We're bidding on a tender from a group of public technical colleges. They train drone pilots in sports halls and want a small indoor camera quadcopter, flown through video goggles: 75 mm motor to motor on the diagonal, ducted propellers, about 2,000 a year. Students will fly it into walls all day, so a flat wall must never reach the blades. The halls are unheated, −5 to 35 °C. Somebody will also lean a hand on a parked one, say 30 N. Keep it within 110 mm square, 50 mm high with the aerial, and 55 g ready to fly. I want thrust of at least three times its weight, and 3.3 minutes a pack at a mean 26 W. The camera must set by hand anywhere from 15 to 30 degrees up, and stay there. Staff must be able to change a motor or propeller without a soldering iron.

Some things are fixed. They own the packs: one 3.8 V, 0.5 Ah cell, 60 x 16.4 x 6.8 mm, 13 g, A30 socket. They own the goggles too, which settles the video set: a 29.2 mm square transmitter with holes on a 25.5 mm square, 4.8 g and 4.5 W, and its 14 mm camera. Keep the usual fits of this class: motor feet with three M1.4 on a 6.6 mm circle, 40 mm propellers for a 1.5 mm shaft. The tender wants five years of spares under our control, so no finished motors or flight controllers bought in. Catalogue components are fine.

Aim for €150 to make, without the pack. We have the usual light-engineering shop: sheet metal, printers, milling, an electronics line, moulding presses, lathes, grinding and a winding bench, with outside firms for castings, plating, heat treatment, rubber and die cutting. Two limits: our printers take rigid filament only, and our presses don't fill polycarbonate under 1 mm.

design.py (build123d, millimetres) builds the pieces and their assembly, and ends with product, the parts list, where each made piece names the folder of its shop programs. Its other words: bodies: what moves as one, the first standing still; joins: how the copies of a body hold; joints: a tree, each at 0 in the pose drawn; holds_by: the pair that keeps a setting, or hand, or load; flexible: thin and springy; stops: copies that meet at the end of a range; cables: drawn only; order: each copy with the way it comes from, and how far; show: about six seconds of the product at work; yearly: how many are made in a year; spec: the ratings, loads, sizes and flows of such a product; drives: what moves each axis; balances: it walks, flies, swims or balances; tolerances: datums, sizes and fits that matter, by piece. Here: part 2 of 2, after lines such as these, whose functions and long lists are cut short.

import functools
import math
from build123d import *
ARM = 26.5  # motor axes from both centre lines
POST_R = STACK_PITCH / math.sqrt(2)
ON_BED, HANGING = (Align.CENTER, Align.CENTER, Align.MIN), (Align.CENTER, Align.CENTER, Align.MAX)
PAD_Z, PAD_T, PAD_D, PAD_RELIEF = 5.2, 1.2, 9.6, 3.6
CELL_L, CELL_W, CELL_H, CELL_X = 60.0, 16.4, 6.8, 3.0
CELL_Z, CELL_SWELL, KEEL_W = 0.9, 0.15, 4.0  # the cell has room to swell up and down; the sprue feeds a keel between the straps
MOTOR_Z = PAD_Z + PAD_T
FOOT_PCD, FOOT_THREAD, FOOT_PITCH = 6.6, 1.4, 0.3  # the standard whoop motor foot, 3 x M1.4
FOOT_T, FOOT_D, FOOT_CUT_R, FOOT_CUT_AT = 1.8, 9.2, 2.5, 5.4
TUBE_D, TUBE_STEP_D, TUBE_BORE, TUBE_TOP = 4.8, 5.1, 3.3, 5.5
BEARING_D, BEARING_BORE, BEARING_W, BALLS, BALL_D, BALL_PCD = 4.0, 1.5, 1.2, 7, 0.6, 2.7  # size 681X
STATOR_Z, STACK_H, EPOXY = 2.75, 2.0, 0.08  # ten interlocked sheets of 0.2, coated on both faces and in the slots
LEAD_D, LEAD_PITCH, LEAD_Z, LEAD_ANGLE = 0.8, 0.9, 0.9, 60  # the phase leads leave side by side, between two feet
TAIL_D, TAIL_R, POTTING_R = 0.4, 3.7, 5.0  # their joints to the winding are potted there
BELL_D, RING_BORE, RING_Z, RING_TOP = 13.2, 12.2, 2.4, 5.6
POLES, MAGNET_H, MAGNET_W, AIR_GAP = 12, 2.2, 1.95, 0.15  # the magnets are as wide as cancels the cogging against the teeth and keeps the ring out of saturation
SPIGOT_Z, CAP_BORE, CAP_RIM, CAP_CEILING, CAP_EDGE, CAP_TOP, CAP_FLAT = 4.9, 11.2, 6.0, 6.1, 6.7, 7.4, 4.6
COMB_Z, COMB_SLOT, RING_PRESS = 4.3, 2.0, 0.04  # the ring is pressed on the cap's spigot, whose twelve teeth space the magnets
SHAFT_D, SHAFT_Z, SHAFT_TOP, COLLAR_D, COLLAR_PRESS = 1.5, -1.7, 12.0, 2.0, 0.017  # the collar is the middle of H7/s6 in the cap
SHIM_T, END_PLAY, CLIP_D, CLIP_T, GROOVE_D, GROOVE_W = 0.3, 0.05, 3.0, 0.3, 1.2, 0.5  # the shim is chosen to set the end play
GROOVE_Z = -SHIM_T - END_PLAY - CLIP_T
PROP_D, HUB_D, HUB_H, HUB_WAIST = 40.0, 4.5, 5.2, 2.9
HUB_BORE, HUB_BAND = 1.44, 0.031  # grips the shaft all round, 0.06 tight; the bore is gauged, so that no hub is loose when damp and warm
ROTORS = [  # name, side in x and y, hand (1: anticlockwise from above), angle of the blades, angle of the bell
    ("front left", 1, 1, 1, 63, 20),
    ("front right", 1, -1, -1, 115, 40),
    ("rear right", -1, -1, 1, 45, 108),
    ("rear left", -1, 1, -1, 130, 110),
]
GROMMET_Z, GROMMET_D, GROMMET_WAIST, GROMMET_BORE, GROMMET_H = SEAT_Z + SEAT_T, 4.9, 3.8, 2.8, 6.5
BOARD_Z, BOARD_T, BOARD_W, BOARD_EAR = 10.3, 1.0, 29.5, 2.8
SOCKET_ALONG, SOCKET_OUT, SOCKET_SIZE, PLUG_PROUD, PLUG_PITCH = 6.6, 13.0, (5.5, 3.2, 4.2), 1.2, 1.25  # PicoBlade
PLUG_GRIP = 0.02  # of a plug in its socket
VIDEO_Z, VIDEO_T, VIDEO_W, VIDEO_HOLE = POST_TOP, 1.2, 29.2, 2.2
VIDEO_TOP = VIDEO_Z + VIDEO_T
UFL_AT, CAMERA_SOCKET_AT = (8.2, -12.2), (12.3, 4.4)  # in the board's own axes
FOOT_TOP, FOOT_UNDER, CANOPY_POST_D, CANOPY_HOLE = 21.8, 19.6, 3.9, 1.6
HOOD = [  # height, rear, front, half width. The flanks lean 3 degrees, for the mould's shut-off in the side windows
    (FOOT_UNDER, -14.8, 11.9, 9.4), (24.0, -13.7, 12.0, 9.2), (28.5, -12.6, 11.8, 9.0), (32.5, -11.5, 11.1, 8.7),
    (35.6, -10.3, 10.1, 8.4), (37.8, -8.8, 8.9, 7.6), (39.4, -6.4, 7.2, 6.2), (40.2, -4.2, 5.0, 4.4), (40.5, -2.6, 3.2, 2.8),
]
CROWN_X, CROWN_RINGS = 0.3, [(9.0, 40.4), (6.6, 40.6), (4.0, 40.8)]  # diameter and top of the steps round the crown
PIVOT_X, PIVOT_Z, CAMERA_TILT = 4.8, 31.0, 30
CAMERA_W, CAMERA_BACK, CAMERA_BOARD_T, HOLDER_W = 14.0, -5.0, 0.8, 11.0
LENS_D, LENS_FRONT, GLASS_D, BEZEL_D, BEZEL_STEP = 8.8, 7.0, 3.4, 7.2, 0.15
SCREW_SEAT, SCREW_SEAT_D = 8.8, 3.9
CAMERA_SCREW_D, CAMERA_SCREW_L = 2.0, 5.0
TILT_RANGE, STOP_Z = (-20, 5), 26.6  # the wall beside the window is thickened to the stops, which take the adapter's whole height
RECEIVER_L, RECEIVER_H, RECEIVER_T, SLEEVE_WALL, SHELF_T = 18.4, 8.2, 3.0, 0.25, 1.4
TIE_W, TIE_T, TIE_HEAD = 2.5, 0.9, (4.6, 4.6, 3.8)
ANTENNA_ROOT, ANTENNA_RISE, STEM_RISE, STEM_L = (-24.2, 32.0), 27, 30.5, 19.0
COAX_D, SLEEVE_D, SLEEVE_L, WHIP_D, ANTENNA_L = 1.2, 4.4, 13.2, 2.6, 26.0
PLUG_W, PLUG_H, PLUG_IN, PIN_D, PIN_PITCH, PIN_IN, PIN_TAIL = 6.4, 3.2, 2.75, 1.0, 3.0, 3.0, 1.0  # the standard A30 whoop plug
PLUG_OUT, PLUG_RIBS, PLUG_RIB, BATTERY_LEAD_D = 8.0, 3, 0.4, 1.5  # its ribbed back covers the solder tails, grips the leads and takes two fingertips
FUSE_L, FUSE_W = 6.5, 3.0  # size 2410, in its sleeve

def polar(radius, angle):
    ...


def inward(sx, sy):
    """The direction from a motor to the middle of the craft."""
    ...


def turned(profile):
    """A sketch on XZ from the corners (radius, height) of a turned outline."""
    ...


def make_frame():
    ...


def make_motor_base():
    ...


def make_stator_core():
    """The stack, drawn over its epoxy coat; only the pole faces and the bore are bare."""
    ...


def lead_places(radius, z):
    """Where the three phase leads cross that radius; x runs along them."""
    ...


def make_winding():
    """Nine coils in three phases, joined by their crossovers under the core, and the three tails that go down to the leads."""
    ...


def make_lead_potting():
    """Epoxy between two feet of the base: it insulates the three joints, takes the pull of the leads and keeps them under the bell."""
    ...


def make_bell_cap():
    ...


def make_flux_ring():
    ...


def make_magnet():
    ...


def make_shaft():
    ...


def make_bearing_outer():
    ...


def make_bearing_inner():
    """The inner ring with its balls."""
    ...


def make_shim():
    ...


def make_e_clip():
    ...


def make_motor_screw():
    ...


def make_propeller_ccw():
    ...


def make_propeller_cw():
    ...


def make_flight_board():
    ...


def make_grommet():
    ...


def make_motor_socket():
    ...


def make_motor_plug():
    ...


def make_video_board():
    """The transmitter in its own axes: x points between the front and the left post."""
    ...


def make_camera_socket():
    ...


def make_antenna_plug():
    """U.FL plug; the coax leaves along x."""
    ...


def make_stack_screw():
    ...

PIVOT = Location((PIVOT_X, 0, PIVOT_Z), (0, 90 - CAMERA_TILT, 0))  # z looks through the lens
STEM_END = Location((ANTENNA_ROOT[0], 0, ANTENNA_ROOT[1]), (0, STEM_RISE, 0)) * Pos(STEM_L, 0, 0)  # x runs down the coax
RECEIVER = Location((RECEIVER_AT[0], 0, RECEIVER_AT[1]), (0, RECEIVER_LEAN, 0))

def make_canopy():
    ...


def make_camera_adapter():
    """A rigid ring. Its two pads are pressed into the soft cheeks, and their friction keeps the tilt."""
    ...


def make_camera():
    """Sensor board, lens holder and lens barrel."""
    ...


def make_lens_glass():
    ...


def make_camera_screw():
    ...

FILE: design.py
@functools.cache
def make_receiver():
    with BuildPart() as part:
        with BuildSketch(Plane.XZ.offset(-RECEIVER_L / 2 + 1.5)):
            RectangleRounded(RECEIVER_T - 2 * SLEEVE_WALL, RECEIVER_H - 2 * SLEEVE_WALL, 0.7)
        extrude(amount=RECEIVER_L - 5)
    return part.part


@functools.cache
def make_receiver_sleeve():
    with BuildPart() as part:
        with BuildSketch(Plane.XZ):
            RectangleRounded(RECEIVER_T, RECEIVER_H, 0.7 + SLEEVE_WALL)
            RectangleRounded(RECEIVER_T - 2 * SLEEVE_WALL, RECEIVER_H - 2 * SLEEVE_WALL, 0.7, mode=Mode.SUBTRACT)
        extrude(amount=RECEIVER_L / 2, both=True)
    return part.part


@functools.cache
def make_cable_tie():
    """The loop round receiver and shelf, with its head behind the canopy."""
    wide = RECEIVER_T + SHELF_T
    with BuildPart() as part:
        with BuildSketch(Plane.XZ):
            with Locations((-SHELF_T / 2, 0)):
                RectangleRounded(wide + 2 * TIE_T, RECEIVER_H + 2 * TIE_T, TIE_T + 0.05)
                Rectangle(wide, RECEIVER_H, mode=Mode.SUBTRACT)
            with Locations((-wide, RECEIVER_H / 2 - 0.2)):
                Rectangle(2.0, 2.2)
        extrude(amount=TIE_W / 2, both=True)
        with BuildPart(Location((-wide - 2.2, 0, RECEIVER_H / 2 + 0.7), (0, -25, 0))) as head:
            Box(*TIE_HEAD)
            chamfer(head.edges(), 0.35)
            with Locations((0, 0, TIE_HEAD[2] / 2)):
                Box(2.2, TIE_W + 0.3, 2.4, mode=Mode.SUBTRACT)
                Box(TIE_T, TIE_W, 2.4, align=(Align.CENTER, Align.CENTER, Align.MAX))
    return part.part


@functools.cache
def make_antenna():
    """Sleeve dipole along z, with the stiff end of its coax below."""
    sleeve, whip = SLEEVE_D / 2, WHIP_D / 2
    outline = turned([(0, -0.8), (whip, -0.8), (whip, 0.8), (sleeve, 1.6), (sleeve, SLEEVE_L - 0.8), (whip, SLEEVE_L + 0.4), (whip, ANTENNA_L), (whip - 0.4, ANTENNA_L), (whip - 0.4, ANTENNA_L - 1), (0, ANTENNA_L - 1)])
    with BuildPart() as part:
        revolve(outline, Axis.Z)
        fillet(part.edges().filter_by(GeomType.CIRCLE).group_by(SortBy.RADIUS)[-1], 1.0)
        with Locations(Rot(0, STEM_RISE - ANTENNA_RISE, 0)):
            Cylinder(COAX_D / 2, STEM_L, align=(Align.CENTER, Align.CENTER, Align.MAX))
    return part.part


# ---------------------------------------------------------------- supply


@functools.cache
def make_battery():
    with BuildPart() as part:
        Box(CELL_L, CELL_W, CELL_H, align=ON_BED)
        fillet(part.edges().filter_by(Axis.X), 1.5)
        chamfer(part.faces().filter_by(Axis.X).edges(), 0.6)
        with BuildSketch(Plane.YZ.offset(CELL_L / 2)):
            with Locations((0, CELL_H / 2)):
                add(lead_plug_section())
        extrude(amount=-PLUG_IN, mode=Mode.SUBTRACT)
        with BuildSketch(Plane.YZ.offset(CELL_L / 2)):
            with Locations((0, CELL_H / 2)), GridLocations(PIN_PITCH, 0, 2, 1):
                Circle(PIN_D / 2 - PLUG_GRIP)
        extrude(amount=-PLUG_IN - PIN_IN - 0.5, mode=Mode.SUBTRACT)
    return part.part


def lead_plug_section(grip=0):
    """Two corners are cut off, so that the plug goes in one way only."""
    with BuildSketch() as sketch:
        Rectangle(PLUG_W + 2 * grip, PLUG_H + 2 * grip)
        chamfer(sketch.vertices().group_by(Axis.Y)[-1], 0.8)
    return sketch.sketch


@functools.cache
def make_battery_plug():
    with BuildPart() as part:
        with BuildSketch(Plane.YZ.offset(-PLUG_IN)):
            add(lead_plug_section(PLUG_GRIP))
        extrude(amount=PLUG_IN + PLUG_OUT)
        with BuildSketch(Plane.YZ):
            add(lead_plug_section(PLUG_RIB))
        rib = extrude(amount=1, mode=Mode.PRIVATE)
        with Locations(*[(PLUG_OUT - 1 - 2 * k, 0, 0) for k in range(PLUG_RIBS)]):
            add(rib)
        for d, start in ((PIN_D, -PLUG_IN), (BATTERY_LEAD_D, PLUG_IN)):
            with BuildSketch(Plane.YZ.offset(start)):
                with GridLocations(PIN_PITCH, 0, 2, 1):
                    Circle(d / 2)
            extrude(amount=PLUG_OUT - start, mode=Mode.SUBTRACT)
    return part.part


@functools.cache
def make_fuse():
    """The fuse in its sleeve, behind the plug; its short lead reaches through the plug's back to the red contact."""
    with BuildPart() as part:
        with BuildSketch(Plane.YZ.offset(PLUG_IN + PIN_TAIL)):
            Circle(BATTERY_LEAD_D / 2 - PLUG_GRIP)
        extrude(amount=PLUG_OUT - PLUG_IN - PIN_TAIL + 1)
        with BuildSketch(Plane.YZ.offset(PLUG_OUT)):
            RectangleRounded(FUSE_W, FUSE_W, 0.6)
        extrude(amount=FUSE_L)
    return part.part


@functools.cache
def make_battery_pin():
    """A contact of the battery plug, with its solder tail toward +x."""
    with BuildPart() as part:
        with BuildSketch(Plane.YZ.offset(PLUG_IN + PIN_TAIL)):
            Circle(PIN_D / 2)
        extrude(amount=-PIN_TAIL - 2 * PLUG_IN - PIN_IN)
        fillet(part.edges().sort_by(Axis.X)[0], 0.3)
    return part.part


# ---------------------------------------------------------------- places

MOTORS = [Location((sx * ARM, sy * ARM, MOTOR_Z), inward(sx, sy) - LEAD_ANGLE * (1 + sx * sy)) for _, sx, sy, *_ in ROTORS]
BELLS = [Location((sx * ARM, sy * ARM, MOTOR_Z), bell) for _, sx, sy, _, _, bell in ROTORS]
PROPS = [Location((sx * ARM, sy * ARM, MOTOR_Z + CAP_TOP), blades) for _, sx, sy, _, blades, _ in ROTORS]
POSTS = [Pos(*polar(POST_R, angle)) for angle in range(0, 360, 90)]
BOARD, VIDEO = Location((0, 0, BOARD_Z), 45), Location((0, 0, VIDEO_Z), 45)
SOCKETS = [Location((0, 0, BOARD_Z), inward(sx, sy) + 90) * Pos(-sx * sy * SOCKET_ALONG, SOCKET_OUT) * Rot(180, 0, 0) for _, sx, sy, *_ in ROTORS]
ANTENNA = Location((ANTENNA_ROOT[0], 0, ANTENNA_ROOT[1]), (0, ANTENNA_RISE - 90, 0))
ANTENNA_PLUG = VIDEO * Location((*UFL_AT, VIDEO_T), 125)
BATTERY = Location((CELL_X, 0, CELL_Z), 180)
LEAD_PLUG = BATTERY * Pos(CELL_L / 2, 0, CELL_H / 2)

if __name__ == "__main__":
    assembly = Compound(children=[
        Location() * make_frame(),  # Frame-1
        *[m * make_motor_base() for m in MOTORS],  # Motor base
        *[m * Pos(0, 0, STATOR_Z) * make_stator_core() for m in MOTORS],  # Stator core
        *[m * Pos(0, 0, STATOR_Z) * make_winding() for m in MOTORS],  # Stator winding
        *[m * make_lead_potting() for m in MOTORS],  # Lead potting
        *[m * Pos(0, 0, z) * make_bearing_outer() for m in MOTORS for z in (0, TUBE_TOP - BEARING_W)],  # Bearing outer ring
        *[m * Pos(0, 0, z) * make_bearing_inner() for m in MOTORS for z in (0, TUBE_TOP - BEARING_W)],  # Bearing inner ring
        *[b * make_shaft() for b in BELLS],  # Motor shaft
        *[b * make_bell_cap() for b in BELLS],  # Bell cap
        *[b * make_flux_ring() for b in BELLS],  # Flux ring
        *[b * Rot(0, 0, k * 360 / POLES) * make_magnet() for b in BELLS for k in range(POLES)],  # Rotor magnet
        *[b * Pos(0, 0, -SHIM_T) * make_shim() for b in BELLS],  # Shim washer
        *[b * Pos(0, 0, GROOVE_Z) * make_e_clip() for b in BELLS],  # E-clip
        *[m * Location((*polar(FOOT_PCD / 2, a), -PAD_T), (180, 0, 0)) * make_motor_screw() for m in MOTORS for a in (0, 120, 240)],  # Motor screw
        *[p * make_propeller_ccw() for p in PROPS[0::2]],  # Propeller CCW
        *[p * make_propeller_cw() for p in PROPS[1::2]],  # Propeller CW
        BOARD * make_flight_board(),  # Flight board-1
        *[s * make_motor_socket() for s in SOCKETS],  # Motor socket
        *[s * make_motor_plug() for s in SOCKETS],  # Motor plug
        *[p * Pos(0, 0, GROMMET_Z) * make_grommet() for p in POSTS],  # Grommet
        VIDEO * make_video_board(),  # Video board-1
        VIDEO * Pos(*CAMERA_SOCKET_AT, VIDEO_T) * make_camera_socket(),  # Camera socket-1
        ANTENNA_PLUG * make_antenna_plug(),  # Antenna plug-1
        Location() * make_canopy(),  # Canopy-1
        *[p * Pos(0, 0, FOOT_TOP) * make_stack_screw() for p in POSTS],  # Stack screw
        PIVOT * make_camera_adapter(),  # Camera adapter-1
        PIVOT * make_camera(),  # Camera-1
        PIVOT * Pos(0, 0, LENS_FRONT - 1.2) * make_lens_glass(),  # Lens glass-1
        *[Location((PIVOT_X, s * SCREW_SEAT, PIVOT_Z), (-90 * s, 0, 0)) * make_camera_screw() for s in (1, -1)],  # Camera screw
        RECEIVER * make_receiver(),  # Receiver-1
        RECEIVER * make_receiver_sleeve(),  # Receiver sleeve-1
        RECEIVER * make_cable_tie(),  # Cable tie-1
        ANTENNA * make_antenna(),  # Antenna-1
        BATTERY * make_battery(),  # Battery-1
        LEAD_PLUG * make_battery_plug(),  # Battery plug-1
        *[LEAD_PLUG * Pos(0, side * PIN_PITCH / 2, 0) * make_battery_pin() for side in (1, -1)],  # Battery plug contact
        LEAD_PLUG * Pos(0, PIN_PITCH / 2, 0) * make_fuse(),  # Fuse-1
    ])

# ---------------------------------------------------------------- wiring

WIRE_COLOURS = {"black": "#1e1e20", "red": "#e8401c", "white": "#f0efe8", "grey": "#8f9092", "yellow": "#f0cc14", "purple": "#9a4fa0"}


def at(place, *point):
    return tuple((place * Pos(*point)).position)


def wire(d, colour, points, first_body="frame"):
    """A cable on the smooth curve through the points."""
    curve = Edge.make_spline([Vector(p) for p in points])
    ways = [curve.tangent_at(curve.param_at_point(p)) for p in points]
    return {"d": d, "finish": f"{WIRE_COLOURS[colour]} plastic", "through": [
        ["frame" if k else first_body, [round(v, 2) for v in p], [round(v, 3) for v in way]] for k, (p, way) in enumerate(zip(points, ways))]}


def motor_leads(sx, sy, motor, socket):
    """Three phase leads from the winding's tails, straight out through the potting and under the bell, then twisted, past the strut, to the plug."""
    plug_face, clear_r = SOCKET_SIZE[2] + PLUG_PROUD, BELL_D / 2 + 0.2
    way = [(17.4, 28.9, 6.8), (14.8, 28.0, 5.5), (12.4, 25.4, 5.0), (9.2, 22.8, 4.2), (7.2, 19.8, 2.4), (5.8, 17.2, 1.8), (4.8, 14.9, 2.7)]
    straight = [[at(motor * place, 0, 0, 0) for place in lead_places(radius, LEAD_Z)] for radius in (TAIL_R + TAIL_D / 2, POTTING_R, clear_r)]
    middle = Edge.make_spline([Vector(straight[-1][1]), *(Vector(sx * x, sy * y, z) for x, y, z in way), Vector(at(socket, 0, 0, plug_face))])
    leads, steps = [], 15
    for phase in range(3):
        points = [row[phase] for row in straight]
        for k in range(1, steps - 1):
            point, ahead = middle.position_at(k / steps), middle.tangent_at(k / steps)
            across = ahead.cross(Vector(0, 0, 1)).normalized()
            c, s = polar(0.48, 120 * phase - 100 + 70 * min(k, steps - 4))
            points.append(tuple(point + across * c + across.cross(ahead) * s))
        leads.append(wire(LEAD_D, "black", [*points, at(socket, (phase - 1) * PLUG_PITCH, 0, plug_face)]))
    return leads


BOARD_TOP = BOARD_Z + BOARD_T
# Pads of the flight board, in its own axes
BATTERY_PADS = {"red": (-8.2, 9.8), "black": (-8.2, 12.9)}
VIDEO_PADS = {"red": (-7.7, -1.0), "black": (-7.7, 0.8), "white": (-0.8, -7.7), "grey": (1.0, -7.7)}
RECEIVER_PADS = {"yellow": (7.7, -4.2), "purple": (7.7, -2.6), "red": (7.7, -1.0), "black": (7.7, 0.6)}


def stack(*points):
    """Points in the boards' own axes, with their height above the floor."""
    return [at(Rot(0, 0, 45), *p) for p in points]


def video_power(colour):
    a, b = VIDEO_PADS[colour]
    return wire(1.2, colour, stack((a, b, BOARD_TOP + 0.6), (-10.4, b - 0.3, 12.7), (-13.4, b - 0.7, 13.8), (-15.7, b - 1.1, 16.8), (-14.2, b - 1.0, 19.2), (-11.8, b - 0.4, VIDEO_TOP + 1.4)))


def video_serial(colour, lane):
    a, b = VIDEO_PADS[colour]
    return wire(1.0, colour, stack((a, b, BOARD_TOP + 0.5), (a + 0.2, -10.4, 12.6), (a + 0.9, -13.5, 13.7), (a + 2.2, -16.0, 16.8), (a + 2.6, -13.2, 19.9), (a + 0.9, -8.6 + lane, 20.5),
                                   (-5.5 + lane, -4.0 + lane, 20.6), (-9.4, 0.2 + 1.3 * lane, 19.9), (-11.4, 1.4 + 1.1 * lane, VIDEO_TOP + 1.4)))


def receiver_lead(colour, lane):
    a, b = RECEIVER_PADS[colour]
    level, run = 2.4 - 1.6 * lane, -0.6 - 1.2 * lane
    return wire(0.9, colour, [at(RECEIVER, 0, RECEIVER_L / 2 - 1.5, level), at(RECEIVER, 0.3, RECEIVER_L / 2 + 0.8, level - 0.3), (-5.6 - 0.6 * lane, 13.0 - 0.6 * lane, 28.4 - 1.3 * lane),
                              (-3.0 - 0.9 * lane, 11.0 - 1.0 * lane, 23.4 - 0.2 * lane),
                              *stack((4.6 - 0.6 * lane, 4.4 - 1.2 * lane, 21.0), (9.0, run + 1.2, 20.7), (13.4, run, 19.8), (16.0, run, 16.8), (13.5, run, 13.7), (10.4, (run + b) / 2, 12.6), (a, b, BOARD_TOP + 0.45))])


def battery_lead(colour, side, way):
    """From the tail of its contact, or the red one from the fuse, straight out, round a loop that lets the plug be drawn, to its pin under the board."""
    start = (PLUG_OUT + FUSE_L, PLUG_OUT + FUSE_L + 0.6) if colour == "red" else (PLUG_IN + PIN_TAIL, PLUG_OUT - 2, PLUG_OUT)
    inside = [at(LEAD_PLUG, x, side * PIN_PITCH / 2, 0) for x in start]
    return wire(BATTERY_LEAD_D, colour, [*inside, *way, *stack((*BATTERY_PADS[colour], BOARD_Z - 0.9))])


# Rails: VBAT 3.8 V (4.35 V full) from the cell through the A30 plug and two 22 AWG leads, 7 A in the mean and 22 A at full throttle, for seconds;
#   5 V 1.2 A from the board's boost converter for the video board (0.9 A) and, through a transistor that USB turns off, for the logic rail;
#   logic rail 0.25 A, from the converter or from USB, for the receiver (0.1 A) and the 3.3 V regulator of processor and gyro. USB feeds nothing else.
# A 15 A fuse sits in the red lead, behind the plug. As on all such craft the cell has no protection circuit: the plug is keyed, a diode clamps spikes, and the processor warns of a low cell.
# The flight board stops all motors by itself once the craft has flown and is down again, and when one is driven for 0.3 s without turning.
# Each motor: its own controller on VBAT, which drives three half bridges push-pull, a three-pin socket and three twisted leads; position from back EMF, no encoder and no brake.
#   It draws 5 A at full throttle and 9 A for the milliseconds of a spin-up; each transistor carries that for a third of the time.
#   The 1.25 mm plugs are the trade's standard; their catalogue gives them 1 A in still air, and the trade runs them over that, in the propellers' wash.
# Video board: red and black supply, white and grey serial; it feeds the camera through the coaxial lead, and the antenna through its U.FL plug.
# Receiver: red and black supply, yellow and purple serial. There is no switch: the radio disarms the motors, and the plug isolates the craft.
CABLES = [
    *[lead for (_, sx, sy, *_), motor, socket in zip(ROTORS, MOTORS, SOCKETS) for lead in motor_leads(sx, sy, motor, socket)],
    battery_lead("black", -1, [(-38.4, 2.5, 4.4), (-40.2, 6.0, 4.8), (-38.4, 9.4, 5.2), (-34.0, 10.2, 5.6), (-28.0, 9.8, 6.3), (-23.6, 8.6, 7.9), (-20.4, 6.5, 8.7), (-17.2, 4.9, 8.9)]),
    battery_lead("red", 1, [(-45.1, -0.4, 4.3), (-46.7, 2.9, 4.4), (-46.4, 7.0, 4.7), (-43.6, 10.7, 5.0), (-39.4, 12.1, 5.4), (-34.0, 11.9, 5.6), (-28.0, 11.5, 5.8), (-23.0, 10.3, 7.2), (-19.4, 8.4, 8.4), (-16.2, 6.8, 8.9), (-13.6, 4.6, 9.2)]),
    video_power("red"), video_power("black"), video_serial("white", 0), video_serial("grey", 1),
    *[receiver_lead(colour, lane) for lane, colour in enumerate(("black", "red", "purple", "yellow"))],
    wire(1.4, "black", [at(PIVOT, 2.7, 0, CAMERA_BACK - 0.6), (1.0, 0.1, 23.2), (-0.4, 0.3, 21.0), (-2.8, 0.7, 19.7), (-5.6, 2.0, 19.2), (-6.8, 4.9, 19.0), (-5.6, 7.8, 19.0), (-2.6, 9.0, 19.0), (1.4, 9.3, 18.9),
                        *stack((CAMERA_SOCKET_AT[0] - 1.4, CAMERA_SOCKET_AT[1], VIDEO_TOP + 1.3))], "camera"),
    wire(COAX_D, "black", [at(STEM_END, 0, 0, 0), (-4.8, -1.2, 20.5), (-3.6, -4.6, 19.2), (-2.8, -8.4, 18.9), (0.6, -10.4, 18.9), (3.9, -8.2, 18.9), (4.6, -4.6, 18.9), (6.8, -2.2, 18.8),
                           at(ANTENNA_PLUG, 4.5, 0, 1.5)]),
]

# ---------------------------------------------------------------- product

UP, DOWN = [0, 0, 1], [0, 0, -1]
LOOK = [polar(1, CAMERA_TILT)[0], 0, polar(1, CAMERA_TILT)[1]]
UP_THE_STEM = [-polar(1, STEM_RISE)[0], 0, polar(1, STEM_RISE)[1]]
OFF_THE_STEM = [UP_THE_STEM[2], 0, -UP_THE_STEM[0]]
FOUR = range(1, 5)


def copies(name, motor, each=1):
    return [f"{name}-{(motor - 1) * each + k + 1}" for k in range(each)]


def prop(motor):
    return f"Propeller {'CCW' if motor % 2 else 'CW'}-{(motor + 1) // 2}"


def put(names, way=None, travel=15, **more):
    return {"put": [names] if isinstance(names, str) else names, **({"from": way, "travel": travel} if way else {}), **more}


def motor_joins(n):
    base, shaft, cap, flux = (f"{name}-{n}" for name in ("Motor base", "Motor shaft", "Bell cap", "Flux ring"))
    return [
        *[[outer, base, "press"] for outer in copies("Bearing outer ring", n, 2)],
        [f"Stator core-{n}", base, "glue"],
        [f"Stator winding-{n}", f"Stator core-{n}", "glue"],  # wound on the coated teeth and varnished
        [f"Lead potting-{n}", base, "glue"],
        [shaft, cap, "press"], [flux, cap, "press"],
        *[[magnet, flux, "glue"] for magnet in copies("Rotor magnet", n, POLES)],
        [f"E-clip-{n}", shaft, "snap"], [prop(n), shaft, "press"],
        [f"Motor socket-{n}", "Flight board-1", "solder"],
        [f"Motor plug-{n}", f"Motor socket-{n}", "press"],  # held by its contacts and a friction lock
    ]


def motor_steps(n):
    outer, inner, magnets = copies("Bearing outer ring", n, 2), copies("Bearing inner ring", n, 2), copies("Rotor magnet", n, POLES)
    return [
        # North poles go in first, then south. When their glue has set, the bell is spun on its own shaft and balanced with putty under the cap to 0.002 g mm (G6.3); the putty is not drawn
        {"group": f"bell {n}", "steps": [put(f"Bell cap-{n}"), put(f"Motor shaft-{n}", DOWN), put(f"Flux ring-{n}", DOWN), put(magnets[0::2], DOWN), put(magnets[1::2], DOWN)]},
        {"group": f"motor {n}", "steps": [
            put(f"Motor base-{n}"), put([outer[0], inner[0]], DOWN), put([outer[1], inner[1]], UP),
            put(f"Stator core-{n}", UP), put(f"Stator winding-{n}", in_place="wound"), put(f"Lead potting-{n}", in_place="poured"),
            put(f"@bell {n}", UP), put(f"Shim washer-{n}", DOWN),
            put(f"E-clip-{n}", [*polar(-1, ROTORS[n - 1][5]), 0], 8)]},
    ]


product = {
    "name": "75 mm ducted FPV quadcopter drone (whoop), 1S, digital video",
    "yearly": 2000,
    "balances": True,
    "pieces": {
        # The frame is an impact copolymer of PP, which stays tough in frost
        "Frame": {"folder": "frame", "material": "PP", "finish": "#837f7c plastic"},
        # This shop has no soft filament: the canopy, which takes the crashes, is moulded in it, and the adapter is PETG
        "Canopy": {"folder": "canopy", "material": "TPU", "finish": "#9fa4a0 plastic"},
        "Camera adapter": {"folder": "camera_adapter", "material": "PETG", "finish": "#e08a12 plastic"},
        # This shop fills no PC under 1 mm, which leaves no aerofoil, so they are dyed, translucent nylon
        "Propeller CCW": {"folder": "propeller_ccw", "material": "PA6", "finish": "#12bcd8 clear plastic"},
        "Propeller CW": {"folder": "propeller_cw", "material": "PA6", "finish": "#12bcd8 clear plastic"},
        "Motor base": {"folder": "motor_base", "material": "aluminium 7075-T6", "finish": "#3a403f anodised aluminium"},
        "Bell cap": {"folder": "bell_cap", "material": "aluminium 7075-T6", "finish": "#474f4e anodised aluminium"},
        "Flux ring": {"folder": "flux_ring", "material": "free-cutting steel 11SMnPb30", "finish": "blackened steel"},
        "Motor shaft": {"folder": "motor_shaft", "material": "stainless steel 420", "finish": "stainless steel"},
        "Flight board": {"folder": "flight_board", "material": "FR4", "finish": "black plastic"},
        # At 5.5 kHz the core needs 0.2 mm sheet, which this shop doesn't stamp; cores of this size are a stock item of lamination makers
        "Stator core": {"bought": "stator core 1002, 9 teeth, ten interlocked 0.2 mm sheets of electrical steel, epoxy coated 0.08 mm", "material": "steel", "finish": "#2f5a44 paint", "grams": 0.51},
        "Lead potting": {"bought": "epoxy potting resin, black", "material": "resin", "finish": "black plastic", "grams": 0.01},
        "Stator winding": {"bought": "enamelled copper wire 0.25 mm, wound on 9 teeth in three phases, 24000 KV", "material": "copper", "finish": "copper", "grams": 0.35},
        "Rotor magnet": {"bought": "arc magnet NdFeB N52SH 1.95 x 2.2 x 0.9, nickel plated", "material": "steel", "finish": "nickel", "grams": 0.03},
        "Bearing outer ring": {"bought": "ball bearing 681X 1.5x4x1.2", "material": "steel", "finish": "steel", "grams": 0.06},
        "Bearing inner ring": {"bought": "ball bearing 681X 1.5x4x1.2", "material": "steel", "finish": "steel", "grams": 0.025},
        "Shim washer": {"bought": "shim washer 1.5 x 2.3 x 0.3", "material": "brass", "finish": "brass", "grams": 0.006},
        "E-clip": {"bought": "E-clip DIN 6799 size 1.2", "material": "spring steel", "finish": "blackened steel", "flexible": True, "grams": 0.01},
        "Motor screw": {"bought": "pan head screw M1.4x3, cross recess, thread lock", "material": "steel", "finish": "blackened steel", "grams": 0.06,
                        "threads": [{"male": True, "d": FOOT_THREAD, "pitch": FOOT_PITCH, "from": [0, 0, 0], "to": [0, 0, -PAD_T - FOOT_T]}]},
        "Motor socket": {"bought": "PicoBlade socket 53047-0310, 3 poles at 1.25 mm", "material": "PA6", "finish": "#e9e2cf plastic", "grams": 0.07},
        "Motor plug": {"bought": "PicoBlade plug 51021-0300, 3 poles at 1.25 mm, keyed", "material": "PA6", "finish": "#e9e2cf plastic", "grams": 0.05},
        "Grommet": {"bought": "silicone flight controller grommet 4.9 x 6.5, bore 2.8, for a 3.8 hole", "material": "silicone", "finish": "#3fb4e4 rubber", "grams": 0.09},
        "Video board": {"bought": "digital HD video transmitter 5.8 GHz, 25.5 mm mount, 3.1 to 5 V 4.5 W", "material": "FR4", "finish": "#1c1d1a plastic", "grams": 4.8},
        "Camera socket": {"bought": "digital HD video transmitter 5.8 GHz, 25.5 mm mount, 3.1 to 5 V 4.5 W", "material": "PA6", "finish": "#efe6d6 plastic", "grams": 0.1},
        "Antenna plug": {"bought": "U.FL coaxial plug", "material": "brass", "finish": "gold", "grams": 0.06},
        "Stack screw": {"bought": "TAPPING 1.4x10", "finish": "blackened steel"},
        "Camera": {"bought": "digital FPV camera 14 mm, 170 degree lens", "material": "PC", "finish": "#1b1b1c plastic", "grams": 1.78},
        "Lens glass": {"bought": "digital FPV camera 14 mm, 170 degree lens", "material": "glass", "finish": "#14281e glass", "grams": 0.02},
        "Camera screw": {"bought": "button head screw M2x5, hexagon socket", "material": "steel", "finish": "blackened steel", "grams": 0.17,
                         "threads": [{"male": True, "d": CAMERA_SCREW_D, "pitch": -0.4, "from": [0, 0, 0], "to": [0, 0, -CAMERA_SCREW_L]}]},
        "Receiver": {"bought": "radio receiver 2.4 GHz with ceramic antenna, 5 V 0.5 W, in shrink sleeve", "material": "FR4", "finish": "#1d2530 plastic", "grams": 0.5},
        "Receiver sleeve": {"bought": "radio receiver 2.4 GHz with ceramic antenna, 5 V 0.5 W, in shrink sleeve", "material": "PVC", "finish": "clear", "grams": 0.1},
        "Cable tie": {"bought": "cable tie 2.5 mm, nylon", "material": "PA6", "finish": "#28282a plastic", "flexible": True, "grams": 0.16},
        "Antenna": {"bought": "sleeve dipole antenna 5.8 GHz on 1.2 mm coax", "material": "PVC", "finish": "#232324 plastic", "grams": 0.8},
        "Battery": {"bought": "LiHV battery 1S 3.8 V 0.5 Ah 95C, 60 x 16.4 x 6.8 mm, A30 socket", "material": "aluminium", "finish": "#d9dadc plastic", "grams": 13},
        "Battery plug": {"bought": "A30 battery plug with back cover, 2 poles, keyed, 15 A lasting", "material": "PA6", "finish": "#e9e2cf plastic", "grams": 0.24},
        "Battery plug contact": {"bought": "A30 battery plug with back cover, 2 poles, keyed, 15 A lasting", "material": "brass", "finish": "gold", "grams": 0.06},
        "Fuse": {"bought": "chip fuse 15 A, size 2410, in insulating sleeve", "material": "brass", "finish": "#1e1e20 plastic", "grams": 0.2},
    },
    # The three press fits that carry a rotor's torque: ring on cap, cap on shaft, propeller on shaft
    "tolerances": {
        "Flux ring": {"features": [{"at": [RING_BORE / 2, 0, SPIGOT_Z], "size": "JS8"}]},
        "Bell cap": {"features": [{"at": [(RING_BORE + RING_PRESS) / 2, 0, (SPIGOT_Z + RING_TOP) / 2], "size": "js8"}]},
        "Motor shaft": {"features": [{"at": [(COLLAR_D + COLLAR_PRESS) / 2, 0, (CAP_CEILING + CAP_TOP) / 2], "size": "js6"}]},
        **{f"Propeller {hand}": {"features": [{"at": [HUB_BORE / 2, 0, HUB_H / 2], "size": [-HUB_BAND, HUB_BAND]}]} for hand in ("CCW", "CW")},
    },
    "bodies": {
        "frame": ["Frame-1"],
        **{f"{ROTORS[n - 1][0]} rotor": [*(f"{name}-{n}" for name in ("Motor shaft", "Bell cap", "Flux ring", "Shim washer", "E-clip")), prop(n),
                                         *copies("Bearing inner ring", n, 2), *copies("Rotor magnet", n, POLES)] for n in FOUR},
        "camera": ["Camera adapter-1", "Camera-1", "Lens glass-1", "Camera screw-1", "Camera screw-2"],
    },
    "joins": [
        *[join for n in FOUR for join in motor_joins(n)],
        ["Antenna plug-1", "Video board-1", "press"],  # its sprung shell clicks over the socket
        ["Camera-1", "Camera adapter-1", "glue"],  # elastic adhesive on the face of the lens holder
        ["Lens glass-1", "Camera-1", "glue"],  # mounted by the camera's maker
        ["Cable tie-1", "Receiver sleeve-1", "tie"], ["Cable tie-1", "Canopy-1", "tie"], ["Antenna-1", "Canopy-1", "snap"],
        ["Battery-1", "Frame-1", "press"],  # it slides in by hand, and the sprung straps and bars hold it between them with about 5 N
        ["Battery plug-1", "Battery-1", "press"],  # held by its two sprung contacts
        ["Fuse-1", "Battery plug contact-1", "solder"],
    ],
    "joints": [
        *[{"name": f"{name} propeller", "type": "hinge", "on": "frame", "moves": f"{name} rotor", "at": [sx * ARM, sy * ARM, MOTOR_Z], "axis": [0, 0, hand]} for name, sx, sy, hand, *_ in ROTORS],
        {"name": "camera tilt", "type": "hinge", "on": "frame", "moves": "camera", "at": [PIVOT_X, 0, PIVOT_Z], "axis": [0, -1, 0], "range": list(TILT_RANGE), "holds_by": ["Canopy-1", "Camera adapter-1"]},
    ],
    "stops": [{"joint": "camera tilt", "at": end, "between": ["Camera adapter-1", "Canopy-1"]} for end in TILT_RANGE],
    # 0.4 mN m for each ampere: 5 A lasting, 9 A peak; 55,000 rpm with the propeller
    "drives": [{"joint": f"{ROTORS[n - 1][0]} propeller", "by": [f"Stator winding-{n}", f"Flux ring-{n}"], "rated": 0.002, "peak": 0.0036, "speed": 330000} for n in FOUR],
    "cables": CABLES,

    "order": [
        *[step for n in FOUR for step in motor_steps(n)],
        {"group": "flight board", "steps": [put("Flight board-1"), put([f"Motor socket-{n}" for n in FOUR], DOWN), put([f"Grommet-{n}" for n in FOUR], UP)]},
        {"group": "camera", "steps": [put("Camera adapter-1"), put(["Camera-1", "Lens glass-1"], [-v for v in LOOK], 20)]},
        {"group": "canopy", "steps": [
            put("Canopy-1"), {"put": ["@camera"], "path": [[-4, 0, -2], [0, 0, -25]]}, put("Camera screw-1", [0, 1, 0]), put("Camera screw-2", [0, -1, 0])]},
        {"group": "battery plug", "steps": [put(["Battery plug-1", "Battery plug contact-1", "Battery plug contact-2"]), put("Fuse-1", [-1, 0, 0])]},
        put("Frame-1"),
        *[put(f"@motor {n}", UP, 25) for n in FOUR],
        put([f"Motor screw-{k + 1}" for k in range(12)], DOWN, 10),
        put("@flight board", UP),  # with the leads of battery, video board and receiver soldered on
        put([f"Motor plug-{n}" for n in FOUR], DOWN),
        put(["Video board-1", "Camera socket-1"], UP),
        # Antenna and plug are one lead, threaded plug first under the canopy's shelf. It and the camera's lead reach their sockets with the canopy held 12 above its place
        put("Antenna plug-1", UP), put("@canopy", UP, 30),
        put([f"Stack screw-{n}" for n in FOUR], UP, 30),
        # The antenna has hung aside on its lead, clear of the driver; now its coax is fed in and pressed down into the groove
        {"put": ["Antenna-1"], "path": [[1.4 * v for v in OFF_THE_STEM], [10 * v for v in UP_THE_STEM]]},
        put(["Receiver-1", "Receiver sleeve-1"], [0, 1, 0], 25), put("Cable tie-1", in_place="tied"),
        put([prop(n) for n in FOUR], UP),  # each shaft is backed from below, through its pad
        # The cell slides in from behind, up to the nose stop; then the plug is pushed into it
        put("Battery-1", [-1, 0, 0], 85), put("@battery plug", [-1, 0, 0]),
    ],
    "show": [
        {"move": {"camera tilt": -18}, "seconds": 0.8},
        {"move": {"camera tilt": 0}, "seconds": 0.8},
        {"move": {f"{name} propeller": 360 for name, *_ in ROTORS}, "seconds": 1.4},
        {"move": {f"{name} propeller": 3600 for name, *_ in ROTORS}, "seconds": 3, "steady": True},
    ],
    "spec": {"grams": 47, "volts": 3.8, "watts": 26, "run_hours": 0.055,
             # A hand pressing on the canopy, and each propeller's full thrust
             "loads": [{"on": "Canopy-1", "newtons": 30, "way": DOWN, "at": [CROWN_X, 0, HOOD[-1][0]]}, *[{"on": prop(n), "newtons": 0.6, "way": UP} for n in FOUR]]},
}
